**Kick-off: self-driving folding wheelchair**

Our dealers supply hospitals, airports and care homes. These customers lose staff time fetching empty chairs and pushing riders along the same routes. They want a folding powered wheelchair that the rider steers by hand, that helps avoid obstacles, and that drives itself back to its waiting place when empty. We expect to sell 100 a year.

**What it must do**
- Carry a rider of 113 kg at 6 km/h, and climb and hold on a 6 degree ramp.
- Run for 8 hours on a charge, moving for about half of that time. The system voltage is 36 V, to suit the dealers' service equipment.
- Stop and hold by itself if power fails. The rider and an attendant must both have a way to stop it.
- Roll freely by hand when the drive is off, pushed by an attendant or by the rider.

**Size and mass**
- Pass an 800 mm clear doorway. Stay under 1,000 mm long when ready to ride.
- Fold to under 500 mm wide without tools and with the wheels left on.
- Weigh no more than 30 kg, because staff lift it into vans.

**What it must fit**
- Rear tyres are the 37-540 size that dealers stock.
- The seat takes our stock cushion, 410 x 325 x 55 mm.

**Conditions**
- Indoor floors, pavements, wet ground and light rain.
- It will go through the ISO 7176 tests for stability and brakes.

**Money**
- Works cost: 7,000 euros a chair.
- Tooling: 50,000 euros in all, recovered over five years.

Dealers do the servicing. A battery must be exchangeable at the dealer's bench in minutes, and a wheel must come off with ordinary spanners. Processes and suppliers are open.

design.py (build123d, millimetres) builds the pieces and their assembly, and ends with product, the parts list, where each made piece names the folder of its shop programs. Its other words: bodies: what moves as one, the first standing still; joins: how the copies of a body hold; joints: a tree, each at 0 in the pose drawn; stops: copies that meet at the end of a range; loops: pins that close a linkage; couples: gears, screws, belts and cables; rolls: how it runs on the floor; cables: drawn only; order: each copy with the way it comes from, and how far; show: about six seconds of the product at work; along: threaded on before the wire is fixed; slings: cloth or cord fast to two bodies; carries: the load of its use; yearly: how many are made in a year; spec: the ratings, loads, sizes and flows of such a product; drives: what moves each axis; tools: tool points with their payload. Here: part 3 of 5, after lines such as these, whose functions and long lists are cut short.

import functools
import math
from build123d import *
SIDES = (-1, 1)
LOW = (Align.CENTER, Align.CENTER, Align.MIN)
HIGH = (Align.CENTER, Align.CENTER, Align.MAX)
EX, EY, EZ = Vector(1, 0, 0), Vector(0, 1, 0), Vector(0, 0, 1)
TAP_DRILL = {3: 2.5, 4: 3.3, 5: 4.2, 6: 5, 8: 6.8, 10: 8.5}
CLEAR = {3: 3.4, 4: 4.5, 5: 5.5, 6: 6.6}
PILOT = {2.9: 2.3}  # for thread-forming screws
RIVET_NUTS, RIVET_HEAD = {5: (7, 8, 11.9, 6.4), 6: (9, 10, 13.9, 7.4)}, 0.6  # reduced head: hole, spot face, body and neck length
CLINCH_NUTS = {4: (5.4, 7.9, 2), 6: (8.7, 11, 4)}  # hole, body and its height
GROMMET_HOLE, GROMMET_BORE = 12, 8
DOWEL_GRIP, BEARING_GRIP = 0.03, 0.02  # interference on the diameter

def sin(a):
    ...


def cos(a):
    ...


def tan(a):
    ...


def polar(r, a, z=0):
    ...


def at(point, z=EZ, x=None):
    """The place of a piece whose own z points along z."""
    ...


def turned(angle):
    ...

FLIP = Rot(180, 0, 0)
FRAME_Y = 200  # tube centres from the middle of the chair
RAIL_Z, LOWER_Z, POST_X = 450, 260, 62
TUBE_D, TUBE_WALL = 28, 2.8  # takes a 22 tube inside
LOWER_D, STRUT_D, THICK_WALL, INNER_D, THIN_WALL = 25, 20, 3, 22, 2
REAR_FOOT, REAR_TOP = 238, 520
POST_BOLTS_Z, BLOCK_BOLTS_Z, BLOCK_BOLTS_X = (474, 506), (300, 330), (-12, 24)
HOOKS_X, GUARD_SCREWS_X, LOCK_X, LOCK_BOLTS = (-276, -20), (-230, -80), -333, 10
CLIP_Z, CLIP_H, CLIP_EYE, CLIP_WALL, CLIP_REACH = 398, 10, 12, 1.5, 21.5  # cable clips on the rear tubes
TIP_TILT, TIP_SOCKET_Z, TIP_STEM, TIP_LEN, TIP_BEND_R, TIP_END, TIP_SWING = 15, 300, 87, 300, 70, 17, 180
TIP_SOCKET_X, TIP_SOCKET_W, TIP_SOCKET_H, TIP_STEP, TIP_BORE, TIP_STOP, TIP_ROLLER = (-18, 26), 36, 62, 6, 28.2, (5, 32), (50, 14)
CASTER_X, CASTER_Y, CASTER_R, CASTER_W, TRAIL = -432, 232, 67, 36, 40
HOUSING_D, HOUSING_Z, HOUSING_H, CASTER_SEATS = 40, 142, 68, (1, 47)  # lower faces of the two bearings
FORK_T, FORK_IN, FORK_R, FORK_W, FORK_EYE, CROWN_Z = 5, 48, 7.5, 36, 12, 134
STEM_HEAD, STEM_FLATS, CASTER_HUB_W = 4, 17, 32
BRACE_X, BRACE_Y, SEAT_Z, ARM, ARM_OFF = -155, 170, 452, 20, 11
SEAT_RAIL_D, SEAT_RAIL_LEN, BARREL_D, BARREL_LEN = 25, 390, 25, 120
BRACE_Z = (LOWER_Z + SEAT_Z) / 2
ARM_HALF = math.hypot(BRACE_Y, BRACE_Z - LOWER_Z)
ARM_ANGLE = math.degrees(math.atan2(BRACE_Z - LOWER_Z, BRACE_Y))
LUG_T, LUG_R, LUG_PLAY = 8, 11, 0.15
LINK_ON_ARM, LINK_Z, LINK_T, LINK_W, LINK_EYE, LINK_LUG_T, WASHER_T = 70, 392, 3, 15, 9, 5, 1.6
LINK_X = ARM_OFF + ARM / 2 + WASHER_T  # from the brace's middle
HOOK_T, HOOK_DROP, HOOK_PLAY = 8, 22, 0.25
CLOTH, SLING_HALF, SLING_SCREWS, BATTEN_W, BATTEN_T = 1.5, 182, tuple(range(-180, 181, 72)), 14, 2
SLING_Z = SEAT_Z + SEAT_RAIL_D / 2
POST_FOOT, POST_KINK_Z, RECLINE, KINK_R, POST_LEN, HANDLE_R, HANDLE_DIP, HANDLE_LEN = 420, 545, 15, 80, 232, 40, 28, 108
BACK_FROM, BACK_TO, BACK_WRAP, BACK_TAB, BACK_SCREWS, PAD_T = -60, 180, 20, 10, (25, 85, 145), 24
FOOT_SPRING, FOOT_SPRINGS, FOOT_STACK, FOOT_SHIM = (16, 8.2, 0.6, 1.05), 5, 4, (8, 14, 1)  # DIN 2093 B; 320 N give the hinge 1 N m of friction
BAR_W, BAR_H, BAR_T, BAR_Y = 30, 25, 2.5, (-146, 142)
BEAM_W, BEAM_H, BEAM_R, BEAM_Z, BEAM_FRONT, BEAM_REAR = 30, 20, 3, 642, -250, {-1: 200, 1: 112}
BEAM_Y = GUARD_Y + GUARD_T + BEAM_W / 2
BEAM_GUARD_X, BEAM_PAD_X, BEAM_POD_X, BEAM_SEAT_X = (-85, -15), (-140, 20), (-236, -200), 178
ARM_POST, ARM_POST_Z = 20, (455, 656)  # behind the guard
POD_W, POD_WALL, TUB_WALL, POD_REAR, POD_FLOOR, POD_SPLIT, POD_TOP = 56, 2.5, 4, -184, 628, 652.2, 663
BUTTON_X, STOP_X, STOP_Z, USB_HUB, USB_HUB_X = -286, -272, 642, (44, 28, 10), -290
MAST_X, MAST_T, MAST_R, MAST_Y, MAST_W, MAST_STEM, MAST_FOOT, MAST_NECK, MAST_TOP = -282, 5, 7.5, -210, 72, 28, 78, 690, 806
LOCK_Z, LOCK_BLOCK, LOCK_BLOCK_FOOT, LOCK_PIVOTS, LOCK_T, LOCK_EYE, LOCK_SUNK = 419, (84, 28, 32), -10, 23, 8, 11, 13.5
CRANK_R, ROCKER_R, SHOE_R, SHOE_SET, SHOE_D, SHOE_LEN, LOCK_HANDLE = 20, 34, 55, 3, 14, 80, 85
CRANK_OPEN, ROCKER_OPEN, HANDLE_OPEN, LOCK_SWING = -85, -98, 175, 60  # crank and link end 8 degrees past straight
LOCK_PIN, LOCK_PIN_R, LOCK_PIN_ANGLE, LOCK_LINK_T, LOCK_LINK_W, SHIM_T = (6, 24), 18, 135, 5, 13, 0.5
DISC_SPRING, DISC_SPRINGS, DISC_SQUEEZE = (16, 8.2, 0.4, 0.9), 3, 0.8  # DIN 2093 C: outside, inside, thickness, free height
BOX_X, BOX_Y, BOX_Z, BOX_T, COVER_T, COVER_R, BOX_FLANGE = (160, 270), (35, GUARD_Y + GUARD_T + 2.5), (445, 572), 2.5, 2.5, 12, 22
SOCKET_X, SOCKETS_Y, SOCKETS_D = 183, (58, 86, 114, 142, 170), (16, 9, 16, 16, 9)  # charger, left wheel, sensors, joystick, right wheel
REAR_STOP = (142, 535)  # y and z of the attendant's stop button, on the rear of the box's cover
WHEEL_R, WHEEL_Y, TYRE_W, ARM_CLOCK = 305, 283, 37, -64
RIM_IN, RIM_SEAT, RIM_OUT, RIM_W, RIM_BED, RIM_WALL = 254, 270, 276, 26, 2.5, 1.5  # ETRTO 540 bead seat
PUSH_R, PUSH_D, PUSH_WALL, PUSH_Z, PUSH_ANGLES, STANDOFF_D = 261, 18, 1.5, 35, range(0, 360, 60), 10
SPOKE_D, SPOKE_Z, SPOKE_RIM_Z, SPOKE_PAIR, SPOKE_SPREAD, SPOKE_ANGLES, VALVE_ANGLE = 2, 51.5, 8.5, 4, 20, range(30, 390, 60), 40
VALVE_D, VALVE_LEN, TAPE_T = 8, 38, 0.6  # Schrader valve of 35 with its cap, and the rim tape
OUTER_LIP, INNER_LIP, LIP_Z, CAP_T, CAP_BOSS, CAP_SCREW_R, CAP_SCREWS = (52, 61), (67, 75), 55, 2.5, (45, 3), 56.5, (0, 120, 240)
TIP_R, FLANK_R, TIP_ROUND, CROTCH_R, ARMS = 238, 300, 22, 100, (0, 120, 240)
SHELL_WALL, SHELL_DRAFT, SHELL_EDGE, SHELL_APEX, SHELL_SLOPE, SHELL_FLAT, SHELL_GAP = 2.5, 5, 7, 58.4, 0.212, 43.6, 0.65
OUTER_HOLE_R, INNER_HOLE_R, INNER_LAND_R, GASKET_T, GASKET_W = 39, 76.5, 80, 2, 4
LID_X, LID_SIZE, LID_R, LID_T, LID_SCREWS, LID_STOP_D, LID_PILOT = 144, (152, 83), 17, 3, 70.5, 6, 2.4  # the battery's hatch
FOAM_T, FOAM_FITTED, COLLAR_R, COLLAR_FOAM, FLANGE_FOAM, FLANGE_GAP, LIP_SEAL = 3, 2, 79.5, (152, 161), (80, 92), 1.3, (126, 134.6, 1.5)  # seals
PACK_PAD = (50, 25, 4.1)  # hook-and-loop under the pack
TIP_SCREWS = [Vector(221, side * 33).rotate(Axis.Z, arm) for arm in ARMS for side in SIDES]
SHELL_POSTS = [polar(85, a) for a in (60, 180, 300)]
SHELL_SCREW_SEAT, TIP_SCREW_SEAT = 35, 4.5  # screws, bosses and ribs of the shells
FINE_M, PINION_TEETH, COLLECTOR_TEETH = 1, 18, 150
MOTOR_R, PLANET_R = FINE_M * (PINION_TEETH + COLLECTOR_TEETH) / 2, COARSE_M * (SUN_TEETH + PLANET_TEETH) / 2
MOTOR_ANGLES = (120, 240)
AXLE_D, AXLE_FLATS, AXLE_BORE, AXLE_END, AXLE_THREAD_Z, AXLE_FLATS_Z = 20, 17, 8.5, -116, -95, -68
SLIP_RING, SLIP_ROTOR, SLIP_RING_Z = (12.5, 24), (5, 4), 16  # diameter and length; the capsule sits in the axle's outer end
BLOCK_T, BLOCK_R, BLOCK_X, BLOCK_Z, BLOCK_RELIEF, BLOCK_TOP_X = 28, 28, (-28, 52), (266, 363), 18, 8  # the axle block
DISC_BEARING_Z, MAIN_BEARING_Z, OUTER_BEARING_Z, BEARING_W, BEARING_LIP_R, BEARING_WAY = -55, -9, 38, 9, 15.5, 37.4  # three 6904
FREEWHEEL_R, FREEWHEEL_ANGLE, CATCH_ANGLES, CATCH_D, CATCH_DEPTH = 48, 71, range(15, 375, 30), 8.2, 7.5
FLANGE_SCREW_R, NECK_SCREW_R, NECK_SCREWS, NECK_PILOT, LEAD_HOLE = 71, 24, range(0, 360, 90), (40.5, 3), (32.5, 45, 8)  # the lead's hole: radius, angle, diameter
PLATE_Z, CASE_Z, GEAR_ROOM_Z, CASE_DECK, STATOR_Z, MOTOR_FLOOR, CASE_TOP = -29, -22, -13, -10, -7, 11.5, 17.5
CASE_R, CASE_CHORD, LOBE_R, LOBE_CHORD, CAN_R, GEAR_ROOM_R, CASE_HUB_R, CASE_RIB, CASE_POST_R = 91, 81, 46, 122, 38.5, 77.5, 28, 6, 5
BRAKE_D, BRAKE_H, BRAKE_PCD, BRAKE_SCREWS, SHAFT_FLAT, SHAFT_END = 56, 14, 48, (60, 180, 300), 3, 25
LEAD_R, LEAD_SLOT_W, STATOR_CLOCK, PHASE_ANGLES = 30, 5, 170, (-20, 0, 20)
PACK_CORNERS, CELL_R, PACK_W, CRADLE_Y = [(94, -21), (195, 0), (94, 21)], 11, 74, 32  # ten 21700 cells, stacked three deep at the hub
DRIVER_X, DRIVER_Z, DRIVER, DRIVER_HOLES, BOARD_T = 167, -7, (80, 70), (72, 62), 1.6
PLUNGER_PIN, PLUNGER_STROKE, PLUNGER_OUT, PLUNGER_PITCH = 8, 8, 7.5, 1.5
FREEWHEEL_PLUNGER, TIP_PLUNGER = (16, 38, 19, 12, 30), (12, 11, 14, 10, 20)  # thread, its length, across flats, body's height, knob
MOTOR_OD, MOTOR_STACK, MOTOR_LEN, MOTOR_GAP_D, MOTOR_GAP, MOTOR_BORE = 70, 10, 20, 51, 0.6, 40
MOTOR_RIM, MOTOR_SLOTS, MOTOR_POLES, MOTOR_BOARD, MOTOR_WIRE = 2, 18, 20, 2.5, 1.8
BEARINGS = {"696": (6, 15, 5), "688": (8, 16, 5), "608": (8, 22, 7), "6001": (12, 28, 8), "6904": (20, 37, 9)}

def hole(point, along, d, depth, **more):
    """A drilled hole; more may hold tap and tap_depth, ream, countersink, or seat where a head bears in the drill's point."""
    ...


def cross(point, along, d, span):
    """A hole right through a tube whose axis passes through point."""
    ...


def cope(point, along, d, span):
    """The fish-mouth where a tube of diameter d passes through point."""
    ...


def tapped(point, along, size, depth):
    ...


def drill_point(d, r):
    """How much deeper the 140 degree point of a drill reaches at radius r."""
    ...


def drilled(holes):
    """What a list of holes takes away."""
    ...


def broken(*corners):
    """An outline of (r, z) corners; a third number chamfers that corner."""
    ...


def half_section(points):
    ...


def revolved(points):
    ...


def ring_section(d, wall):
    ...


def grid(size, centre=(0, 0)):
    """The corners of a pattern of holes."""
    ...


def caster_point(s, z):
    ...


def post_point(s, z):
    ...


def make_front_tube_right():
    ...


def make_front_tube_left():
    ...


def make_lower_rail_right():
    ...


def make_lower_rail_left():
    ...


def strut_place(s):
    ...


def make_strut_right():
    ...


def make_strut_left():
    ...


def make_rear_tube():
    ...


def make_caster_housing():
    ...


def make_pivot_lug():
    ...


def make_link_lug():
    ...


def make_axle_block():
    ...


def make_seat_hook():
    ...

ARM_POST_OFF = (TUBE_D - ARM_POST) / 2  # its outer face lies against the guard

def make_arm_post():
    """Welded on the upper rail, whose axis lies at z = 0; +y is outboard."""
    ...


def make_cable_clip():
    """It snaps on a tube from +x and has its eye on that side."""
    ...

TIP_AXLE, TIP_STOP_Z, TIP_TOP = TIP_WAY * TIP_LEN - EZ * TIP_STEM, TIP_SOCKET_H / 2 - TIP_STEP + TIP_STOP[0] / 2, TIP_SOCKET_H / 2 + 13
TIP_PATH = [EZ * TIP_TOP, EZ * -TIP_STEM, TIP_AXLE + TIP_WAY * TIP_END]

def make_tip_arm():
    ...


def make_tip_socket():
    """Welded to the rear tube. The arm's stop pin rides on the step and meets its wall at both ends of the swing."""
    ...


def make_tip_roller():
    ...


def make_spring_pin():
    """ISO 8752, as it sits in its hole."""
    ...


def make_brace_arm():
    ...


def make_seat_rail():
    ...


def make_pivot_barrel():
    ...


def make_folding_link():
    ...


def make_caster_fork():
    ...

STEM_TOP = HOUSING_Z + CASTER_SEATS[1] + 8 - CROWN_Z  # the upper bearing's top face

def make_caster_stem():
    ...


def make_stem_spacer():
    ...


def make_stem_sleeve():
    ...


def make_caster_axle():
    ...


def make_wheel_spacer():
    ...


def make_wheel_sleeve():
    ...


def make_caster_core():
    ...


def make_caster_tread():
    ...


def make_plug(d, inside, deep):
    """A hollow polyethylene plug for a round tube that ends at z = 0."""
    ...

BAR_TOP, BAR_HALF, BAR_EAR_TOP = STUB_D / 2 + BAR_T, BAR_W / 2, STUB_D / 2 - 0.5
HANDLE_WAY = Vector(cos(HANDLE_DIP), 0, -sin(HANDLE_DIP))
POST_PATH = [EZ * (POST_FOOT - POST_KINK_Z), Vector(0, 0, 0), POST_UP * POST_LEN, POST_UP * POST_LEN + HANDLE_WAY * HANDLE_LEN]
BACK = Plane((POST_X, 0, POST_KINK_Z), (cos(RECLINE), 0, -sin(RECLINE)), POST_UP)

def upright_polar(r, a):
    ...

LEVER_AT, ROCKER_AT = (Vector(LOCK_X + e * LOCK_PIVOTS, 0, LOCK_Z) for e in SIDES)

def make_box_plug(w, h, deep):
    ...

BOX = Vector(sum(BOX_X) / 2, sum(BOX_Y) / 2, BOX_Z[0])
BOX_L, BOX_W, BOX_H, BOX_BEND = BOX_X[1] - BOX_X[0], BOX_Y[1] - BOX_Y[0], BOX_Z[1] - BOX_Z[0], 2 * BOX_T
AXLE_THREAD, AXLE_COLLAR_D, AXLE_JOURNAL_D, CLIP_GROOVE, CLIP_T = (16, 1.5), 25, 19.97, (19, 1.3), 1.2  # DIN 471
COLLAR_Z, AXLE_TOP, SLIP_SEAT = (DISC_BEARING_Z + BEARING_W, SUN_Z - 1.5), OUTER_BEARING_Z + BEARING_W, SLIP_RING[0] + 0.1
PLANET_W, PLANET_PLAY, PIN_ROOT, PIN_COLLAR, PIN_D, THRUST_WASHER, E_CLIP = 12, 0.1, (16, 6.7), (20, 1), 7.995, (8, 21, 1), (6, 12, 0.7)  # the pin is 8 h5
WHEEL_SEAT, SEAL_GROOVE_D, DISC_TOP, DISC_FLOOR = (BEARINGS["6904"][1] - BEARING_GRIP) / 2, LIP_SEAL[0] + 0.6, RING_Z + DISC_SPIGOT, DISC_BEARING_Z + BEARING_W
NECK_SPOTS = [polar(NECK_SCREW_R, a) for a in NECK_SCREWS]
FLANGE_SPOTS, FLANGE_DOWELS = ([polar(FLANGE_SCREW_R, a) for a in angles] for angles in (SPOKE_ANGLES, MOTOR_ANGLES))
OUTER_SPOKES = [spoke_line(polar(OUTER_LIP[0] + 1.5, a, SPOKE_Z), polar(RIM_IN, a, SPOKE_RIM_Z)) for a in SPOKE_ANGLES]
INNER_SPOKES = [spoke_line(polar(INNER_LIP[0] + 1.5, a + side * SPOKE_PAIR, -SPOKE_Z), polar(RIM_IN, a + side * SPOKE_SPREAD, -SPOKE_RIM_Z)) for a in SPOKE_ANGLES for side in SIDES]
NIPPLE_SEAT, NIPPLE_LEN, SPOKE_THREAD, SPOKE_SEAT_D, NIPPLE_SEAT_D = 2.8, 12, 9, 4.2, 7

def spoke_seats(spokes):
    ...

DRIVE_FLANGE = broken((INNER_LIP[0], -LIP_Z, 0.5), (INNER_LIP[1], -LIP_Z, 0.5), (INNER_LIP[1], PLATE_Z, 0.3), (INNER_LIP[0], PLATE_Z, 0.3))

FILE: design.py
DRIVE_FLANGE_HOLES = [
    *[tapped(p + EZ * PLATE_Z, -EZ, 4, 11) for p in FLANGE_SPOTS],
    *[hole(p + EZ * PLATE_Z, -EZ, 3.8, 10, ream=4 - DOWEL_GRIP) for p in FLANGE_DOWELS],
    *spoke_seats(INNER_SPOKES),
]


@functools.cache
def make_drive_flange():
    """Screwed to the carrier plate, round the ring gear; the lip seal runs in its bore."""
    with BuildPart() as flange:
        revolve(half_section(DRIVE_FLANGE), Axis.Z)
        add(drilled(DRIVE_FLANGE_HOLES), mode=Mode.SUBTRACT)
    return flange.part


OUTER_WEB, NECK_END = (SHELL_GAP + SHELL_FLAT + FLANGE_GAP, AXLE_TOP + 1.5), CASE_TOP - NECK_PILOT[1]
OUTER_FLANGE = broken(  # its neck stands on the case's hub, so that the pull of the spokes passes no bearing
    (BEARING_WAY / 2, NECK_END), (NECK_PILOT[0] / 2 - 0.02, NECK_END, 0.4), (NECK_PILOT[0] / 2 - 0.02, CASE_TOP), (CASE_HUB_R, CASE_TOP), (CASE_HUB_R, OUTER_WEB[0]),
    (OUTER_LIP[1], OUTER_WEB[0], 0.5), (OUTER_LIP[1], LIP_Z, 0.3), (OUTER_LIP[0], LIP_Z), (OUTER_LIP[0], OUTER_WEB[1]), (BEARING_LIP_R, OUTER_WEB[1]),
    (BEARING_LIP_R, AXLE_TOP), (WHEEL_SEAT, AXLE_TOP), (WHEEL_SEAT, OUTER_BEARING_Z), (BEARING_WAY / 2, OUTER_BEARING_Z - 1),
)
OUTER_FLANGE_HOLES = [
    *[hole(polar(CAP_SCREW_R, a, LIP_Z), -EZ, TAP_DRILL[3], 13, tap=3, tap_depth=11) for a in CAP_SCREWS],
    *[hole(p + EZ * OUTER_WEB[1], -EZ, CLEAR[4], OUTER_WEB[1] - CASE_TOP + 1) for p in NECK_SPOTS],
    hole(polar(*LEAD_HOLE[:2], OUTER_WEB[1]), -EZ, LEAD_HOLE[2], 4),
    *spoke_seats(OUTER_SPOKES),
]


@functools.cache
def make_outer_flange():
    with BuildPart() as flange:
        revolve(half_section(OUTER_FLANGE), Axis.Z)
        add(drilled(OUTER_FLANGE_HOLES), mode=Mode.SUBTRACT)
    return flange.part


CAP_SKIRT = OUTER_WEB[1] + FLANGE_GAP - LIP_Z  # it seals the slip ring's room
HUB_CAP = broken((0, 0), (FLANGE_FOAM[0] / 2, 0), *[(d / 2, CAP_SKIRT) for d in FLANGE_FOAM], (FLANGE_FOAM[1] / 2, 0), (OUTER_LIP[1], 0),
                 (OUTER_LIP[1], CAP_T, 0.8), (CAP_BOSS[0] / 2, CAP_T), (CAP_BOSS[0] / 2, CAP_T + CAP_BOSS[1], 2), (0, CAP_T + CAP_BOSS[1]))
HUB_CAP_HOLES = [hole(polar(CAP_SCREW_R, a, CAP_T), -EZ, CLEAR[3], 5, countersink=6.8) for a in CAP_SCREWS]


def make_hub_cap():
    with BuildPart() as cap:
        revolve(half_section(HUB_CAP), Axis.Z)
        add(drilled(HUB_CAP_HOLES), mode=Mode.SUBTRACT)
    return cap.part


def both_sides(half):
    return half + [(r, -z) for r, z in half[::-1]]


RIM_HALF = RIM_W / 2
RIM_WELL = [(RIM_SEAT, RIM_HALF - 2), (RIM_SEAT, 7), (RIM_SEAT - 2.5, 4)]
RIM_SECTION = both_sides([(RIM_IN, RIM_HALF - 2), (RIM_IN + 2, RIM_HALF), (RIM_OUT, RIM_HALF), (RIM_OUT, RIM_HALF - 2), *RIM_WELL])
RIM_HOLLOW = both_sides([(RIM_IN + RIM_BED, RIM_HALF - RIM_WALL), (RIM_SEAT - RIM_WALL, RIM_HALF - RIM_WALL), (RIM_SEAT - RIM_WALL, 7.5), (RIM_SEAT - 2.5 - RIM_WALL, 4.5)])
RIM_HOLES = [
    *[h for seat, way, run in OUTER_SPOKES + INNER_SPOKES for h in (hole(seat + way * (run + 25), -way, NIPPLE_SEAT_D, 25 - NIPPLE_SEAT, seat=True), hole(seat + way * (run + 5), -way, 4.4, 9))],
    *[cross(polar(PUSH_R, a), EZ, CLEAR[5], RIM_W) for a in PUSH_ANGLES],
    hole(polar(RIM_IN - 1, VALVE_ANGLE), polar(1, VALVE_ANGLE), 8.5, 20),
]


@functools.cache
def make_rim():
    with BuildPart() as rim:
        with BuildSketch(Plane.XZ):
            Polygon(*RIM_SECTION, align=None)
            Polygon(*RIM_HOLLOW, align=None, mode=Mode.SUBTRACT)
        revolve(axis=Axis.Z)
        add(drilled(RIM_HOLES), mode=Mode.SUBTRACT)
    return rim.part


def make_push_rim():
    with BuildPart() as hoop:
        revolve(Plane.XZ * Pos(PUSH_R, 0) * ring_section(PUSH_D, PUSH_WALL), Axis.Z)
    return hoop.part


STANDOFF_LEN = PUSH_Z - RIM_HALF - 6
RIM_STANDOFF = broken((0, 0), (STANDOFF_D / 2, 0, 0.3), (STANDOFF_D / 2, STANDOFF_LEN), (0, STANDOFF_LEN))
RIM_STANDOFF_HOLES = [hole((0, 0, 0), EZ, TAP_DRILL[5], STANDOFF_LEN + 4, tap=5, tap_depth=STANDOFF_LEN + 2), cope((0, 0, PUSH_Z - RIM_HALF), EY, PUSH_D, 20)]


def make_rim_standoff():
    with BuildPart() as standoff:
        revolve(half_section(RIM_STANDOFF), Axis.Z)
        add(drilled(RIM_STANDOFF_HOLES), mode=Mode.SUBTRACT)
    return standoff.part


@functools.cache
def make_spoke(run):
    """Straight pull; the head's seat is at z = 0."""
    return revolved(broken((0, -1.4), (1.9, -1.4, 0.5), *[(r, drill_point(SPOKE_SEAT_D, r)) for r in (1.9, SPOKE_D / 2)], (SPOKE_D / 2, run + NIPPLE_SEAT, 0.2), (0, run + NIPPLE_SEAT)))


@functools.cache
def make_nipple():
    """The head's seat is at z = 0."""
    return revolved(broken((1, 2.5), (3, 2.5, 0.8), *[(r, -drill_point(NIPPLE_SEAT_D, r)) for r in (3, 2)], (2, 2.5 - NIPPLE_LEN, 0.3), (1, 2.5 - NIPPLE_LEN)))


@functools.cache
def make_tyre():
    """With its inner tube, as pumped up."""
    middle, bead = WHEEL_R - TYRE_W / 2, RIM_HALF - 2
    with BuildPart() as tyre:
        with BuildSketch(Plane.XZ):
            with Locations((middle, 0)):
                Circle(TYRE_W / 2)
            with Locations((RIM_OUT, 0)):
                Rectangle(20, TYRE_W, align=(Align.MAX, Align.CENTER), mode=Mode.SUBTRACT)
                Rectangle(RIM_OUT - RIM_SEAT, 2 * bead, align=(Align.MAX, Align.CENTER))
            with Locations((middle - 0.5, 0)):
                Circle(TYRE_W / 2 - 4.5, mode=Mode.SUBTRACT)
            with Locations(*[Vector(middle, 0) + polar(TYRE_W / 2, a) for a in (-36, -12, 12, 36)]):
                Circle(0.9, mode=Mode.SUBTRACT)  # the tread as four grooves
        revolve(axis=Axis.Z)
        add(drilled([hole(polar(RIM_SEAT + 1, VALVE_ANGLE), -polar(1, VALVE_ANGLE), VALVE_D, RIM_SEAT + 1 - RIM_WELL[-1][0] + VALVE_LEN)]))  # the valve
    return tyre.part


@functools.cache
def make_rim_tape():
    """It covers the nipples' holes."""
    bed = both_sides(RIM_WELL)
    with BuildPart() as tape:
        revolve(half_section(bed + [(r + TAPE_T, z) for r, z in bed[::-1]]), Axis.Z)
        add(drilled(RIM_HOLES[-1:]), mode=Mode.SUBTRACT)
    return tape.part


def make_slip_ring():
    return revolved(broken((0, 0), (SLIP_RING[0] / 2, 0, 0.4), (SLIP_RING[0] / 2, SLIP_RING[1], 0.4), (SLIP_ROTOR[0] / 2 + 0.05, SLIP_RING[1]), (SLIP_ROTOR[0] / 2 + 0.05, 2), (0, 2)))


def make_slip_rotor():
    """Its leads turn it."""
    return revolved([(0, 2.1), (SLIP_ROTOR[0] / 2, 2.1), (SLIP_ROTOR[0] / 2, SLIP_RING[1] + SLIP_ROTOR[1]), (0, SLIP_RING[1] + SLIP_ROTOR[1])])


def make_cord_grip():
    """Rubber; it sits in the axle's bore, which ends at z = 0, and holds the lead."""
    grip = AXLE_BORE / 2 + 0.2
    return revolved(broken((2.4, 8), (grip, 8, 0.6), (grip, 0), (6, 0), (6, -2, 0.5), (4.5, -2), (3.5, -12), (2.4, -12)))


# ================================================================ motor wheel: the three-armed housing (each shell's rim lies on z = 0)
@functools.cache
def arms_outline(inset):
    with BuildSketch() as sketch:
        with Locations(turned(60)):
            Circle(TIP_R - inset)
        with PolarLocations(CROTCH_R + FLANK_R, len(ARMS), 60):
            Circle(FLANK_R + inset, mode=Mode.SUBTRACT)
        fillet(sketch.vertices(), TIP_ROUND - inset)
    return sketch.sketch


def shell_height(r):
    return SHELL_APEX - SHELL_SLOPE * r


@functools.cache
def shell_cone(inset):
    """All that lies more than inset under the shell's crown."""
    flat_r, far = (SHELL_APEX - SHELL_FLAT) / SHELL_SLOPE, TIP_R + 4
    return revolved([(0, -1), (far, -1), (far, shell_height(far) - inset), (flat_r, SHELL_FLAT - inset), (0, SHELL_FLAT - inset)])


@functools.cache
def shell_body(inset):
    with BuildPart() as body:
        extrude(arms_outline(inset), SHELL_FLAT + 1, dir=EZ, taper=SHELL_DRAFT)
        add(shell_cone(inset), mode=Mode.INTERSECT)
        crown = body.faces().filter_by(GeomType.CONE).sort_by(SortBy.AREA)[-1]
        fillet(crown.outer_wire().edges(), SHELL_EDGE - inset)
    return body.part


def boss(point, d, foot, draft=1):
    """A drafted pillar from foot up into the shell's wall."""
    rise = shell_height(Vector(point).length - d) - foot
    return Solid.make_cone(d / 2, d / 2 + rise * tan(draft), rise, Plane((*tuple(Vector(point))[:2], foot)))


def pack_section():
    with BuildSketch() as sketch:
        Polygon(*PACK_CORNERS, align=None)
        offset(amount=CELL_R)
    return sketch.sketch


@functools.cache
def make_battery_pack():
    with BuildPart() as pack:
        extrude(Plane.XZ * pack_section(), PACK_W / 2, both=True)
    return pack.part


def battery_cradle():
    """Two drafted ribs that fit the pack's back, and two fences at each of its ends."""
    (x0, _), (x1, _) = PACK_CORNERS[:2]
    with BuildPart() as cradle:
        with BuildSketch(Plane.XY.offset(4)):
            with Locations(*[((x0 + x1) / 2 + 3, side * CRADLE_Y) for side in SIDES]):
                Rectangle(x1 - x0 + 2 * CELL_R, 1.5)
            with Locations(*[(x, side * (PACK_W / 2 + 3.1)) for side in SIDES for x in (x0 + 12, x0 + 36)]):
                Rectangle(1.5, 5)
        extrude(amount=SHELL_FLAT, taper=-0.5)
        with Locations((0, 0, -SHELL_GAP)):
            add(make_battery_pack(), mode=Mode.SUBTRACT)
    return cradle.part


PACK_SLOPE = math.degrees(math.atan2(PACK_CORNERS[2][1], PACK_CORNERS[1][0] - PACK_CORNERS[2][0]))
PACK_ENDS = (PACK_CORNERS[0][0] - CELL_R, PACK_CORNERS[1][0] + CELL_R)
LEDGE = Plane(  # in the outer shell, flush with the pack's outer face
    (LID_X, 0, (PACK_CORNERS[1][0] - LID_X) * tan(PACK_SLOPE) + CELL_R / cos(PACK_SLOPE) - SHELL_GAP), (cos(PACK_SLOPE), 0, -sin(PACK_SLOPE)), (sin(PACK_SLOPE), 0, cos(PACK_SLOPE))
)
LID_STOPS = [LEDGE.from_local_coords((side * LID_SCREWS, 0, FOAM_FITTED)) for side in SIDES]


def upright(sketch, draft=0):
    with BuildPart() as prism:
        extrude(sketch, SHELL_APEX, dir=EZ, taper=-draft)
    return prism.part


def under_ledge(rise):
    return LEDGE.offset(rise).location * Box(2 * TIP_R, TIP_R, TIP_R, align=HIGH)


def lid_recess(grow):
    """The tilted lid as seen along the axle, with its play."""
    with BuildSketch() as sketch:
        with Locations((LID_X + (FOAM_FITTED + LID_T / 2) * sin(PACK_SLOPE), 0)):
            RectangleRounded(LID_SIZE[0] * cos(PACK_SLOPE) + LID_T * sin(PACK_SLOPE) + 2 * grow, LID_SIZE[1] + 2 * grow, LID_R + grow)
    return upright(sketch.sketch, 0.5)


def pack_opening():
    with BuildSketch() as sketch:
        with Locations((sum(PACK_ENDS) / 2, 0)):
            RectangleRounded(PACK_ENDS[1] - PACK_ENDS[0] + 2, PACK_W + 2, 2)
    return upright(sketch.sketch)


def core_pin(point, d, top):
    """A drafted hole from inside that is d across at its top."""
    return Solid.make_cone(d / 2 + top * tan(0.6), d / 2, top, Plane(point))


def shell_features(outer):
    """What stands inside a shell, what is sunk into it from outside, and the holes that the core makes."""
    seat, post_foot = SHELL_SCREW_SEAT - SHELL_GAP, (CASE_TOP if outer else -PLATE_Z) - SHELL_GAP
    inside = [*[boss(p, 8.5, post_foot) for p in SHELL_POSTS], *[boss(p, 11.5, seat - 2) for p in SHELL_POSTS]]
    inside += [boss(p, 6.5 if outer else 9.5, -SHELL_GAP) for p in TIP_SCREWS]
    sunk = [boss(p, 7.6, seat) for p in SHELL_POSTS]
    pins = [core_pin(p, CLEAR[4], seat + 1) for p in SHELL_POSTS]
    if outer:
        stops = [Solid.make_cone(LID_STOP_D / 2 + p.Z * tan(1), LID_STOP_D / 2 - 2 * tan(1), p.Z + 2, Plane((p.X, 0, 0))) & under_ledge(FOAM_FITTED) for p in LID_STOPS]
        ledge = lid_recess(SHELL_WALL) + Pos(LID_X, 0) * Box(LID_SIZE[0] / 2 - LID_R, 2 * LID_SIZE[1], SHELL_APEX, align=(Align.MIN, Align.CENTER, Align.MIN))  # joins the walls where the arm is narrow
        inside += [(ledge - under_ledge(-SHELL_WALL)) & shell_body(SHELL_WALL / 2), *[boss((p.X, 0), 6.5, p.Z - 9.4) for p in LID_STOPS]]
        sunk += [lid_recess(0.3) - under_ledge(0) - stops, *drilled([hole(p + EZ, -EZ, LID_PILOT, 9) for p in LID_STOPS])]
        holes = [hole(p - EZ, EZ, PILOT[2.9], 10) for p in TIP_SCREWS] + [hole((0, 0, 0), EZ, 2 * OUTER_HOLE_R, SHELL_APEX)]
        pins += [pack_opening()]
    else:
        board_foot, land = -DRIVER_Z - SHELL_GAP, shell_height(INNER_LAND_R)
        inside += [battery_cradle(), boss((0, 0), 2 * COLLAR_R, post_foot + FOAM_FITTED), *[boss(p, 6, board_foot) for p in DRIVER_SPOTS]]
        sunk += [boss(p, 6.2, TIP_SCREW_SEAT - SHELL_GAP) for p in TIP_SCREWS]
        sunk += [Solid.make_cylinder(INNER_LAND_R + 0.3, 5, Plane.XY.offset(land))]  # a flat land round the opening
        holes = [hole(p - EZ, EZ, 3.2, 10) for p in TIP_SCREWS] + [hole(p + EZ * (board_foot - 1), EZ, PILOT[2.9], 8) for p in DRIVER_SPOTS]
        pins += [core_pin((0, 0, 0), 2 * INNER_HOLE_R, land + 1)]
    return inside, sunk, drilled(holes) + pins


DRIVER_SPOTS = [Vector(p).rotate(Axis.Z, a) for a in MOTOR_ANGLES for p in grid(DRIVER_HOLES, (DRIVER_X, 0))]


@functools.cache
def make_shell(outer):
    inside, sunk, holes = shell_features(outer)
    with BuildPart() as shell:
        add(shell_body(0))
        add(shell_body(SHELL_WALL), mode=Mode.SUBTRACT)
        add([feature & shell_cone(SHELL_WALL / 2) for feature in inside])
        add(sunk + holes, mode=Mode.SUBTRACT)
    return shell.part


LID_AXIS, LID_GRIP = Vector(-sin(PACK_SLOPE), 0, cos(PACK_SLOPE)), LID_T / cos(PACK_SLOPE)  # its screws lie along the axle, as the mould draws
LID_HOLES = [hole(EX * side * LID_SCREWS + LID_AXIS * (LID_GRIP + 0.7), -LID_AXIS, CLEAR[3], LID_T + 3, countersink=7.6) for side in SIDES]


def lid_outline():
    with BuildSketch() as sketch:
        RectangleRounded(*LID_SIZE, LID_R)
    return sketch.sketch


@functools.cache
def make_battery_lid():
    """The pack comes out through it, between two spokes."""
    with BuildPart() as lid:
        extrude(lid_outline(), LID_T)
        add(drilled(LID_HOLES), mode=Mode.SUBTRACT)
    return lid.part

def lid_gasket_outline():
    """It seals the hatch and bears on the pack's long edges."""
    with BuildSketch() as sketch:
        RectangleRounded(LID_SIZE[0] - 1, LID_SIZE[1] - 0.5, LID_R)
        RectangleRounded(PACK_ENDS[1] - PACK_ENDS[0], PACK_W - 6, 6, mode=Mode.SUBTRACT)
        for side in SIDES:
            SlotCenterPoint((side * (LID_SCREWS + 5), 0), (side * LID_SCREWS, 0), LID_STOP_D + 0.6, mode=Mode.SUBTRACT)
    return sketch.sketch


def make_lid_gasket():
    with BuildPart() as gasket:
        extrude(lid_gasket_outline(), FOAM_T)
    return gasket.part


def make_collar_gasket():
    return make_washer(*COLLAR_FOAM, FOAM_T)


def make_flange_gasket():
    return make_washer(*FLANGE_FOAM, GASKET_T)


def make_pack_pad():
    """Both halves of the hook-and-loop as one."""
    with BuildPart() as pad:
        Box(*PACK_PAD, align=LOW)
    return pad.part


def make_lip_seal():
    return make_washer(*LIP_SEAL)


def gasket_outline():
    return arms_outline(0) - arms_outline(GASKET_W)


def make_shell_gasket():
    """Like the other foam gaskets it is drawn at its free thickness, and squeezed by a third."""
    with BuildPart() as gasket:
        extrude(gasket_outline(), GASKET_T, dir=EZ)
    return gasket.part


# ================================================================ bought parts of the drive
def make_motor_stack():
    with BuildPart() as stack:
        extrude(ring_section(MOTOR_OD, (MOTOR_OD - MOTOR_GAP_D) / 2), MOTOR_STACK)
        with PolarLocations(MOTOR_GAP_D / 2, MOTOR_SLOTS):
            Box(2.4, 1.2, MOTOR_STACK, align=LOW, mode=Mode.SUBTRACT)  # slot mouths between the teeth
    return stack.part


WINDING_R, WINDING_H, PHASE_STUB = (MOTOR_GAP_D / 2 + 1.3, MOTOR_OD / 2 - MOTOR_RIM), (MOTOR_LEN - MOTOR_STACK) / 2, 15


@functools.cache
def make_motor_windings():
    inner, outer = WINDING_R
    with BuildPart() as windings:
        for foot, crown in ((0, -WINDING_H), (MOTOR_STACK, MOTOR_STACK + WINDING_H)):
            revolve(half_section(broken((inner, foot), (outer, foot), (outer, crown, 1.5), (inner, crown, 1.5))), Axis.Z)
            with Locations((0, 0, crown)):
                with PolarLocations((outer + inner) / 2, MOTOR_SLOTS):
                    Box(outer - inner + 2, 1, WINDING_H * 1.5, mode=Mode.SUBTRACT)  # between the coils
    return windings.part


@functools.cache
def make_motor_rotor():
    outer = MOTOR_GAP_D / 2 - MOTOR_GAP
    with BuildPart() as rotor:
        with Locations((0, 0, MOTOR_STACK / 2)):
            Cylinder(outer, MOTOR_STACK + 4)
            Cylinder(MOTOR_BORE / 2, MOTOR_STACK + 4, mode=Mode.SUBTRACT)
            with PolarLocations(outer, MOTOR_POLES):
                Box((outer - MOTOR_BORE / 2) * 1.1, 0.5, MOTOR_STACK + 4, mode=Mode.SUBTRACT)  # between the magnets
    return rotor.part


@functools.cache
def make_motor_leads():
    top, mid = MOTOR_STACK + WINDING_H, sum(WINDING_R) / 2
    with BuildPart() as leads:
        with Locations((0, 0, top + 0.6)):
            Cylinder(mid + 2, 1.2)
            Cylinder(MOTOR_GAP_D / 2 + 0.4, 1.2, mode=Mode.SUBTRACT)
            Box(MOTOR_OD, MOTOR_OD, 9, align=(Align.MAX, Align.CENTER, Align.CENTER), mode=Mode.SUBTRACT)
        with Locations(*[polar(mid, a - STATOR_CLOCK, top) for a in PHASE_ANGLES]):
            Cylinder(MOTOR_WIRE / 2, PHASE_STUB, align=LOW)
        with Locations(*[turned(k * 240 / MOTOR_POLES) * Pos(MOTOR_GAP_D / 2 + 0.65, 0, MOTOR_STACK + 0.2) for k in (-1, 0, 1)]):
            Box(1, 2.8, WINDING_H + 0.8, align=LOW)  # Hall sensors, 120 electrical degrees apart
        with Locations(*[(mid, k * 1.4, top) for k in range(-2, 3)]):
            Box(1.2, 1.2, MOTOR_BOARD, align=LOW)  # pads of the sensor leads
    return leads.part


def make_brake_body():
    with BuildPart() as brake:
        revolve(half_section(broken((8.5, 0), (BRAKE_D / 2, 0, 0.3), (BRAKE_D / 2, BRAKE_H, 0.8), (8.5, BRAKE_H), (8.5, 5.2), (20.5, 5.2), (20.5, 1.8), (8.5, 1.8))), Axis.Z)
        add(drilled([hole(polar(BRAKE_PCD / 2, a), EZ, CLEAR[3], BRAKE_H) for a in BRAKE_SCREWS]), mode=Mode.SUBTRACT)
    return brake.part


def make_brake_disc():
    with BuildPart() as disc:
        revolve(half_section([(0, 1), (8, 1), (8, 2), (20, 2), (20, 5), (8, 5), (8, 7.5), (0, 7.5)]), Axis.Z)
        with BuildSketch():
            Circle(4.01)
            with Locations((SHAFT_FLAT + 0.02, 0)):
                Rectangle(4, 10, align=(Align.MIN, Align.CENTER), mode=Mode.SUBTRACT)
        extrude(amount=BRAKE_H, mode=Mode.SUBTRACT)
    return disc.part


@functools.cache
def make_needle_cup():
    """HK0810."""
    with BuildPart() as cup:
        Cylinder(6, 10)
        fillet(cup.edges().filter_by(GeomType.CIRCLE), 0.4)
        Cylinder(5.5, 9, mode=Mode.SUBTRACT)
        Cylinder(4.3, 10, mode=Mode.SUBTRACT)
    return cup.part


@functools.cache
def make_needles():
    with BuildPart() as needles:
        Cylinder(5.125, 8.8)  # the cage
        Cylinder(4.45, 9, mode=Mode.SUBTRACT)
        with PolarLocations(4.75, 15):
            Cylinder(0.74, 7.8)
    return needles.part


def make_circlip():
    """DIN 471, 20 x 1.2, as it sits in its groove."""
    with BuildPart() as ring:
        with BuildSketch():
            with Locations((0, 0.5)):
                Circle(11.6)
            with Locations((-3.8, -5.7), (3.8, -5.7)):
                Rectangle(4, 13.5, align=(Align.CENTER, Align.MAX))
            Circle(13.5, mode=Mode.INTERSECT)
            Circle(9.5, mode=Mode.SUBTRACT)
            Rectangle(3.6, 18, align=(Align.CENTER, Align.MAX), mode=Mode.SUBTRACT)
            with Locations((-3.8, -10.9), (3.8, -10.9)):
                Circle(1, mode=Mode.SUBTRACT)
        extrude(amount=CLIP_T)
    return ring.part


@functools.cache
def make_e_clip():
    """DIN 6799."""
    groove, outside, t = E_CLIP
    with BuildPart() as clip:
        extrude(ring_section(outside, (outside - groove) / 2), t)
        Box(outside, 0.87 * groove, 2 * t, align=(Align.MIN, Align.CENTER, Align.CENTER), mode=Mode.SUBTRACT)
    return clip.part


@functools.cache
def make_plunger_body(plunger):
    """Its hexagon bears on z = 0, and its thread points to -z."""
    d, length, across, height, _ = plunger
    with BuildPart() as body:
        add(make_nut(PLUNGER_PIN, across, 0.6 * height))
        revolve(half_section(broken((0, -length), (d / 2, -length, 0.8), (d / 2, height, 0.5), (0, height))), Axis.Z)
        Cylinder(PLUNGER_PIN / 2 + 0.03, 3 * (length + height), mode=Mode.SUBTRACT)
    return body.part


@functools.cache
def make_plunger_pin(plunger):
    """A spring holds it in; drawn and turned by a quarter, it rests out."""
    _, length, _, height, knob = plunger
    tip, neck, top = -length - PLUNGER_OUT, 0.3 * knob, height + 0.7 * knob
    return revolved(broken((0, tip), (PLUNGER_PIN / 2, tip, 0.6), (PLUNGER_PIN / 2, height), (neck, height), (neck, top - 0.4 * knob), (knob / 2, top - 0.25 * knob), (knob / 2, top, 2), (0, top)))


# ================================================================ standard parts
BUTTON_HEADS = {3: (5.7, 1.65, 2), 4: (7.6, 2.2, 2.5), 5: (9.5, 2.75, 3), 6: (10.5, 3.3, 4), 10: (17.5, 5.5, 6)}  # ISO 7380: diameter, height, socket
PAN_HEADS = {2.9: (5.5, 2.4)}
LOCK_NUTS = {5: (8, 4.7, 6.2), 6: (10, 5.2, 7), 10: (16, 8.4, 11.4)}  # ISO 7040: across flats, hexagon, over all


def shank(d, length):
    return [(d / 2, 0), (d / 2, 0.1 * d - length), (0.4 * d, -length), (0, -length)]


def with_socket(profile, across, top, depth):
    with BuildPart() as screw:
        revolve(half_section(profile), Axis.Z)
        with BuildSketch(Plane.XY.offset(top)):
            RegularPolygon(across / 2, 6, major_radius=False)
        extrude(amount=-depth, mode=Mode.SUBTRACT)
    return screw.part


@functools.cache
def make_button_screw(d, length):
    head, k, across = BUTTON_HEADS[d]
    with BuildPart() as screw:
        with BuildSketch(Plane.XZ):
            with BuildLine():
                Polyline((head / 2, 0.15 * k), (head / 2, 0), *shank(d, length), (0, k), (0.2 * head, k))
                ThreePointArc((0.2 * head, k), (0.38 * head, 0.67 * k), (head / 2, 0.15 * k))
            make_face()
        revolve(axis=Axis.Z)
        with BuildSketch(Plane.XY.offset(k)):
            RegularPolygon(across / 2, 6, major_radius=False)
        extrude(amount=-0.6 * k, mode=Mode.SUBTRACT)
    return screw.part


@functools.cache
def make_cap_screw(length):
    """ISO 4762, M4."""
    return with_socket(broken((0, 4), (3.5, 4, 0.4), (3.5, 0), *shank(4, length)), 3, 4, 2.2)


@functools.cache
def make_countersunk_screw(d, length, head=2.24):
    return with_socket([(0, 0), (head * d / 2, 0), (d / 2, (1 - head) * d / 2), *shank(d, length)[1:]], d / 2 + 0.5, 0, 0.45 * d)


@functools.cache
def make_tapping_screw(d, length):
    head, k = PAN_HEADS[d]
    with BuildPart() as screw:
        revolve(half_section(broken((0, k), (head / 2, k, 1), (head / 2, 0), (d / 2, 0), (d / 2, 0.8 * d - length), (0.1 * d, -length), (0, -length))), Axis.Z)
        with Locations((0, 0, k)):
            with PolarLocations(0, 2, 0, 180):
                Box(d, 0.25 * d, k, mode=Mode.SUBTRACT)  # cross recess
    return screw.part


@functools.cache
def make_shoulder_screw(length):
    """Shoulder 8, thread M6; the shoulder ends at z = 0."""
    return with_socket(broken((0, length + 5.5), (6.5, length + 5.5, 0.5), (6.5, length), (4, length), (4, 0, 0.2), (2.3, 0), (2.3, -2.6), (3, -2.6), (3, -11, 0.6), (0, -11)), 4, length + 5.5, 3.3)


@functools.cache
def make_link_screw():
    """Shoulder 5 x 6, thread M4; the shoulder ends at z = 0."""
    return with_socket(broken((0, 10), (4.5, 10, 0.4), (4.5, 6), (2.5, 6), (2.5, 0, 0.15), (1.5, 0), (1.5, -2), (2, -2), (2, -8, 0.4), (0, -8)), 2.5, 10, 2.4)


def make_set_screw(d, length):
    return with_socket([(0, 0), *shank(d, length)], d / 2, 0, d / 2)


@functools.cache
def make_rivet_nut(d):
    """As sold, before its neck is folded; the head's underside lies on z = 0."""
    bore, head, length, neck = RIVET_NUTS[d]
    r, outer, inner = bore / 2 - 0.05, head / 2 - 0.05, d / 2 + 0.3
    return revolved(broken((inner, RIVET_HEAD), (outer, RIVET_HEAD), (outer, 0), (r, 0), (r, -length, 0.4), (d / 2, -length), (d / 2, -neck), (inner, -neck)))


@functools.cache
def make_clinch_nut(d):
    shank_d, body, height = CLINCH_NUTS[d]
    return revolved([(d / 2, -0.9), (shank_d / 2, -0.9), (shank_d / 2, 0), (body / 2, 0), (body / 2, height), (d / 2, height)])


@functools.cache
def make_grommet():
    """For a wall that lies between z = 0 and -2."""
    bore, neck, flange = GROMMET_BORE / 2, GROMMET_HOLE / 2, GROMMET_HOLE / 2 + 2
    return revolved(broken((bore, 2, 0.8), (flange, 2, 0.8), (flange, 0), (neck, 0), (neck, -2), (flange, -2), (flange, -4, 0.8), (bore, -4, 0.8)))


@functools.cache
def make_nut(d, across, height, collar=0):
    with BuildPart() as nut:
        with BuildSketch():
            RegularPolygon(across / 2, 6, major_radius=False)
        extrude(amount=height)
        revolve(half_section(broken((0, 0), (across * 0.6, 0, across * 0.1 - 0.01), (across * 0.6, height, across * 0.1 - 0.01), (0, height))), Axis.Z, mode=Mode.INTERSECT)
        if collar:
            Cylinder(across * 0.45, collar, align=LOW)
        Cylinder(d / 2, height + collar, align=LOW, mode=Mode.SUBTRACT)
    return nut.part


def make_lock_nut(d):
    return make_nut(d, *LOCK_NUTS[d])


@functools.cache
def make_washer(bore, outside, thickness):
    with BuildPart() as washer:
        extrude(ring_section(outside, (outside - bore) / 2), thickness)
    return washer.part


@functools.cache
def make_disc_spring(outside, inside, t, height):
    """Unloaded, about its middle."""
    return revolved([(outside / 2, -height / 2), (outside / 2, t - height / 2), (inside / 2, height / 2), (inside / 2, height / 2 - t)])


@functools.cache
def make_dowel(d, length):
    return revolved([(0, 0), (0.45 * d, 0), (d / 2, 0.2 * d), (d / 2, length - 0.08 * d), (0.44 * d, length), (0, length)])


@functools.cache
def make_flanged_bush(bore, outside, length, flange, t):
    """The flange's underside lies on z = 0."""
    return revolved(broken((bore / 2, t, 0.3 * t), (flange / 2, t), (flange / 2, 0), (outside / 2, 0), (outside / 2, t - length, 0.4), (bore / 2, t - length)))


def race_radius(size):
    bore, outside, _ = BEARINGS[size]
    return (bore + 0.32 * (outside - bore)) / 2


@functools.cache
def make_inner_ring(size):
    bore, _, width = BEARINGS[size]
    return revolved([(bore / 2, 0), (race_radius(size), 0), (race_radius(size), width), (bore / 2, width)])


@functools.cache
def make_outer_ring(size):
    """With the balls and both seals."""
    bore, outside, width = BEARINGS[size]
    r, lip = race_radius(size) + 0.05, (outside - 0.3 * (outside - bore)) / 2
    return revolved([(r, 0.3), (lip, 0.3), (lip, 0), (outside / 2, 0), (outside / 2, width), (lip, width), (lip, width - 0.3), (r, width - 0.3)])


# ================================================================ where the copies go (always the left side first)
def up_from(points, z=0):
    return [Pos(p.X, p.Y, z) for p in map(Vector, points)]


def down_from(points, z=0):
    return [place * FLIP for place in up_from(points, z)]


def within(frames, places):
    return [frame * place for frame in frames for place in places]


def sided(*where):
    """Each function gives a place, or a list of them, for one side."""
    return [place for s in SIDES for f in where for place in (f(s) if isinstance(f(s), list) else [f(s)])]


WHEELS = sided(lambda s: at((0, s * WHEEL_Y, WHEEL_R), EY * s, (cos(ARM_CLOCK), 0, sin(ARM_CLOCK))))
MOTOR_PLACES = [turned(a) * Pos(MOTOR_R, 0, 0) for a in MOTOR_ANGLES]
MOTORS, PLANETS = within(WHEELS, MOTOR_PLACES), within(WHEELS, [turned(a) * Pos(PLANET_R, 0, 0) for a in ARMS])
STATORS = within(MOTORS, [Pos(0, 0, STATOR_Z) * turned(STATOR_CLOCK)])
SHAFTS = within(MOTORS, [turned(180 / PINION_TEETH)])
DRIVERS = within(WHEELS, [turned(a) * Pos(DRIVER_X, 0, DRIVER_Z) for a in MOTOR_ANGLES])
SPOKES = {name: within(WHEELS, [at(seat, way) for seat, way, _ in lines]) for name, lines in (("Outer", OUTER_SPOKES), ("Inner", INNER_SPOKES))}
NIPPLES = within(WHEELS, [at(seat + way * (run + NIPPLE_SEAT), way) for seat, way, run in OUTER_SPOKES + INNER_SPOKES])


def in_wheels(*places):
    return within(WHEELS, [Pos(0, 0, p) if isinstance(p, (int, float)) else p for p in places])


def arm_up(s):
    """Along the brace that pivots on side s."""
    return Vector(0, -s * cos(ARM_ANGLE), sin(ARM_ANGLE))


def on_arm(s, out, along=0):
    return Vector(BRACE_X + s * out, 0, BRACE_Z) + arm_up(s) * along


def link_eye(s, out):
    """Where the link of the brace of side s meets the other side frame."""
    return Vector(BRACE_X + s * out, -s * FRAME_Y, LINK_Z)


def pivot_point(s, out=0):
    return Vector(BRACE_X + out, s * BRACE_Y, LOWER_Z)


LUG_FACE, LINK_LUG_X, CENTRE_PIN = BARREL_LEN / 2 + LUG_PLAY + 1, LINK_X + LINK_T + WASHER_T, 45
CASTERS = sided(lambda s: Pos(caster_point(s, 0)))
CASTER_HUBS = within(CASTERS, [at((-TRAIL, 0, CASTER_R), EY, EX)])
STEM_BEARINGS = within(CASTERS, [Pos(0, 0, HOUSING_Z + z) for z in CASTER_SEATS])
BEAMS = sided(lambda s: Pos(0, s * BEAM_Y, BEAM_Z))
MAST = Pos(MAST_X, -BEAM_Y, POD_TOP)
LEVER_Y = FRAME_Y + LOCK_BLOCK[1] / 2 + WASHER_T
LEVER_OUT = LEVER_Y + LOCK_T
SHOE_AT, KNOB_AT, LOCK_PIN_AT = ROCKER_AT + upright_polar(SHOE_R, ROCKER_OPEN), LEVER_AT + upright_polar(LOCK_HANDLE, HANDLE_OPEN), LEVER_AT + upright_polar(LOCK_PIN_R, LOCK_PIN_ANGLE)
SPRING_PITCH = DISC_SPRING[3] - DISC_SQUEEZE / (DISC_SPRINGS + 1)
SPRINGS_Y = [LEVER_OUT - DISC_SPRING[3] / 2 + SPRING_PITCH * (k + 1) for k in range(DISC_SPRINGS)]
FOOT_SPRING_PITCH = (FOOT_STACK + FOOT_SPRING[3]) / (FOOT_SPRINGS + 1)
FOOT_SPRINGS_X = [FOOT_SPRING[3] / 2 - BAR_HALF - FOOT_SPRING_PITCH * (k + 1) for k in range(FOOT_SPRINGS)]
FOOT_PIN, TIP_PIN, SLING_GRIP = BAR_W + FOOT_STACK + FOOT_SHIM[2], 60, 2 * CLOTH + BATTEN_T
TIPS = sided(lambda s: Pos(POST_X, s * (FRAME_Y - (TUBE_D + TIP_SOCKET_W) / 2), TIP_SOCKET_Z) * Rot(0, TIP_TILT, 0))
TIP_LOCKS = within(TIPS, [at(EX * TIP_SOCKET_X[1], EX, EY)])
SEAT_SCREWS = sided(lambda s: [Pos(BRACE_X + x, -s * BRACE_Y, SLING_Z) for x in SLING_SCREWS])
BACK_POST_SCREWS = sided(lambda s: [BACK.location * at((-INNER_D / 2, s * FRAME_Y, up), -EX) for up in BACK_SCREWS])
HATCHES = in_wheels(Pos(0, 0, SHELL_GAP) * LEDGE.location)
FREEWHEELS = sided(lambda s: at(upright_polar(FREEWHEEL_R, FREEWHEEL_ANGLE) + Vector(0, s * (FRAME_Y - BLOCK_T / 2), WHEEL_R), EY * -s, EX))
STOP_BUTTONS = [at((STOP_X, BEAM_Y + POD_W / 2, STOP_Z), EY, EX), at((BOX_X[1] + COVER_T, *REAR_STOP), EX, EY)]  # the rider's and the attendant's
SOCKETS = [Pos(SOCKET_X, y, BOX.Z) for y in SOCKETS_Y]
WHEEL_SOCKETS, LARGE_SOCKETS = ([p for p, size in zip(SOCKETS, SOCKETS_D) if size == d] for d in (9, 16))
UNIT_FACE = BOX_W / 2 - BOX_T


def on_beam(s, x, y=0, z=0):
    return Vector(x, s * (BEAM_Y + y), BEAM_Z + z)


def on_rail(s, x, y=0, z=0):
    return Vector(x, s * (FRAME_Y + y), RAIL_Z + z)


def on_lock(s, y, where):
    return where + EY * s * y


def on_tip_axle(s, y, way):
    """y outboard of the stowed arm's axis; z points outboard (1) or inboard (-1)."""
    return TIPS[s > 0] * at(TIP_AXLE + EY * s * y, EY * s * way)


def handle_end(s):
    return at(post_point(s, POST_KINK_Z) + POST_PATH[-1], HANDLE_WAY)


def guard_plane(s, y, angle=0):
    """Parallel to the guard, on the axle, y from the middle of the chair; its z points to the left."""
    return at((0, s * y, WHEEL_R), -EY, (cos(angle), 0, sin(angle)))


if __name__ == "__main__":
    assembly = Compound(children=[
        # side frames
        Pos(post_point(-1, RAIL_Z)) * make_front_tube_left(),  # Left front tube-1
        Pos(post_point(1, RAIL_Z)) * make_front_tube_right(),  # Right front tube-1
        Pos(post_point(-1, LOWER_Z)) * make_lower_rail_left(),  # Left lower rail-1
        Pos(post_point(1, LOWER_Z)) * make_lower_rail_right(),  # Right lower rail-1
        strut_place(-1).location * make_strut_left(),  # Left strut-1
        strut_place(1).location * make_strut_right(),  # Right strut-1
        *[Pos(post_point(s, REAR_FOOT)) * make_rear_tube() for s in SIDES],  # Rear tube
        *[p * Pos(0, 0, HOUSING_Z) * make_caster_housing() for p in CASTERS],  # Caster housing
        *[at(pivot_point(s, e * LUG_FACE), EX * e, EY * s) * make_pivot_lug() for s in SIDES for e in SIDES],  # Pivot lug
        *[at(link_eye(-s, LINK_LUG_X), EX * -s, EZ) * make_link_lug() for s in SIDES],  # Link lug
        *[guard_plane(s, FRAME_Y) * make_axle_block() for s in SIDES],  # Axle block
        *[at((x, s * FRAME_Y, LOWER_Z - LOWER_D / 2), -EZ) * make_button_screw(6, 35) for s in SIDES for x in BLOCK_BOLTS_X],  # Block rail screw
        *[at(post_point(s, z) + EX * TUBE_D / 2, EX) * make_button_screw(6, 40) for s in SIDES for z in BLOCK_BOLTS_Z],  # Block post screw
        *[at(post_point(s, REAR_FOOT), -EZ) * make_plug(TUBE_D, TUBE_D - 2 * TUBE_WALL, 12) for s in SIDES],  # Frame plug
        *[at(on_rail(s, x + s * HOOK_T / 2), EX * -s, EY * -s) * make_seat_hook() for s in SIDES for x in HOOKS_X],  # Seat hook
        *[at(on_rail(s, BEAM_GUARD_X[0], ARM_POST_OFF), EZ, EX * s) * make_arm_post() for s in SIDES],  # Arm post
        *[Pos(on_rail(s, BEAM_GUARD_X[0], ARM_POST_OFF, ARM_POST_Z[1] - RAIL_Z)) * make_box_plug(ARM_POST, ARM_POST, 10) for s in SIDES],  # Post plug
        *[at(post_point(s, CLIP_Z), EZ, EY * -s) * make_cable_clip() for s in SIDES],  # Cable clip
        # anti-tip arms
        *[p * make_tip_socket() for p in TIPS],  # Tip socket
        *[p * make_tip_arm() for p in TIPS],  # Tip arm
        *[p * at(end, end - TIP_PATH[1]) * make_plug(TUBE_D, TUBE_D - 2 * TUBE_WALL, 12) for p in TIPS for end in TIP_PATH[::2]],  # Tip plug
        *[TIPS[s > 0] * at((0, s * (0.5 - TUBE_D / 2), TIP_STOP_Z), EY * s, EZ) * make_spring_pin() for s in SIDES],  # Tip stop
        *[p * make_plunger_body(TIP_PLUNGER) for p in TIP_LOCKS],  # Tip lock body
        *[p * make_plunger_pin(TIP_PLUNGER) for p in TIP_LOCKS],  # Tip lock pin
        *[on_tip_axle(s, e * TUBE_D / 2, e) * make_washer(8.4, 16, WASHER_T) for s in SIDES for e in SIDES],  # Roller spacer
        *[on_tip_axle(s, e * (TUBE_D / 2 + WASHER_T + 0.2), e) * make_tip_roller() for s in SIDES for e in SIDES],  # Tip roller
        *[on_tip_axle(s, TIP_PIN / 2, -1) * make_shoulder_screw(TIP_PIN) for s in SIDES],  # Roller screw
        *[on_tip_axle(s, TIP_PIN / 2, 1) * make_washer(6.4, 12, WASHER_T) for s in SIDES],  # Roller washer
        *[on_tip_axle(s, TIP_PIN / 2 + WASHER_T, 1) * make_lock_nut(6) for s in SIDES],  # Roller nut
        # folding brace
        *[at(on_arm(s, ARM_OFF), arm_up(s), EX * s) * make_brace_arm() for s in SIDES],  # Brace arm
        *[at(on_arm(s, 0, ARM_HALF), EX, EZ) * make_seat_rail() for s in SIDES],  # Seat rail
        *[at(on_arm(s, e * SEAT_RAIL_LEN / 2, ARM_HALF), EX * e * s) * make_plug(SEAT_RAIL_D, SEAT_RAIL_D - 2 * THICK_WALL, 10) for s in SIDES for e in SIDES],  # Rail plug
        *[at(pivot_point(s), EX) * make_pivot_barrel() for s in SIDES],  # Pivot barrel
        *[at(pivot_point(s, e * LUG_FACE), EX * -e) * make_flanged_bush(8, 10, 7.5, 15, 1) for s in SIDES for e in SIDES],  # Lug bush
        *[at(pivot_point(s, e * BARREL_LEN / 2), EX * e) * make_shoulder_screw(10) for s in SIDES for e in SIDES],  # Pivot screw
        *[at(on_arm(s, ARM_OFF + e * ARM / 2), EX * s * e) * make_flanged_bush(8, 10, 7.5, 15, 1) for s in SIDES for e in SIDES],  # Arm bush
        at(on_arm(1, CENTRE_PIN / 2), -EX) * make_shoulder_screw(CENTRE_PIN),  # Centre screw-1
        at(on_arm(1, CENTRE_PIN / 2), EX) * make_washer(6.4, 12, WASHER_T),  # Centre washer-1
        at(on_arm(1, CENTRE_PIN / 2 + WASHER_T), EX) * make_lock_nut(6),  # Centre nut-1
        *[at(on_arm(s, LINK_X, LINK_ON_ARM), EX * s, link_eye(s, LINK_X) - on_arm(s, LINK_X, LINK_ON_ARM)) * make_folding_link() for s in SIDES],  # Folding link
        *[at(on_arm(s, ARM_OFF - ARM / 2, LINK_ON_ARM), EX * s) * make_shoulder_screw(25) for s in SIDES],  # Arm link screw
        *[at(on_arm(s, ARM_OFF + ARM / 2, LINK_ON_ARM), EX * s) * make_washer(8.4, 16, WASHER_T) for s in SIDES],  # Arm link spacer
        *[at(on_arm(s, ARM_OFF - ARM / 2, LINK_ON_ARM), EX * -s) * make_washer(6.4, 12, WASHER_T) for s in SIDES],  # Arm link washer
        *[at(on_arm(s, ARM_OFF - ARM / 2 - WASHER_T, LINK_ON_ARM), EX * -s) * make_lock_nut(6) for s in SIDES],  # Arm link nut
        *[at(link_eye(-s, LINK_LUG_X + LINK_LUG_T), EX * s) * make_shoulder_screw(10) for s in SIDES],  # Lug link screw
        *[at(link_eye(-s, LINK_LUG_X), EX * s) * make_washer(8.4, 16, WASHER_T) for s in SIDES],  # Lug link spacer
        *[at(link_eye(-s, LINK_LUG_X + LINK_LUG_T), EX * -s) * make_washer(6.4, 12, WASHER_T) for s in SIDES],  # Lug link washer
        *[at(link_eye(-s, LINK_LUG_X + LINK_LUG_T + WASHER_T), EX * -s) * make_lock_nut(6) for s in SIDES],  # Lug link nut
        # casters
        *[p * make_caster_fork() for p in CASTERS],  # Caster fork
        *[p * Pos(0, 0, CROWN_Z) * make_caster_stem() for p in CASTERS],  # Caster stem
        *[p * Pos(0, 0, CROWN_Z + FORK_T) * make_stem_spacer() for p in CASTERS],  # Stem spacer
        *[p * Pos(0, 0, HOUSING_Z + CASTER_SEATS[0] + 8) * make_stem_sleeve() for p in CASTERS],  # Stem sleeve
        *[p * make_inner_ring("6001") for p in STEM_BEARINGS],  # Stem bearing inner
        *[p * make_outer_ring("6001") for p in STEM_BEARINGS],  # Stem bearing outer
        *[p * Pos(0, 0, CROWN_Z + STEM_TOP) * make_lock_nut(10) for p in CASTERS],  # Stem nut
        *[p * Pos(0, 0, HOUSING_Z + HOUSING_H) * make_plug(HOUSING_D - 2, 28, 8) for p in CASTERS],  # Caster cap
        *[p * make_caster_core() for p in CASTER_HUBS],  # Caster core
        *[p * make_caster_tread() for p in CASTER_HUBS],  # Caster tread
        *[p * make_caster_axle() for p in CASTER_HUBS],  # Caster axle
        *[p * Pos(0, 0, 7 - CASTER_HUB_W / 2) * make_wheel_sleeve() for p in CASTER_HUBS],  # Wheel sleeve
        *[p * at(EZ * e * CASTER_HUB_W / 2, EZ * e) * make_wheel_spacer() for p in CASTER_HUBS for e in SIDES],  # Wheel spacer
        *[p * at(EZ * e * CASTER_HUB_W / 2, EZ * -e) * make_inner_ring("608") for p in CASTER_HUBS for e in SIDES],  # Caster bearing inner
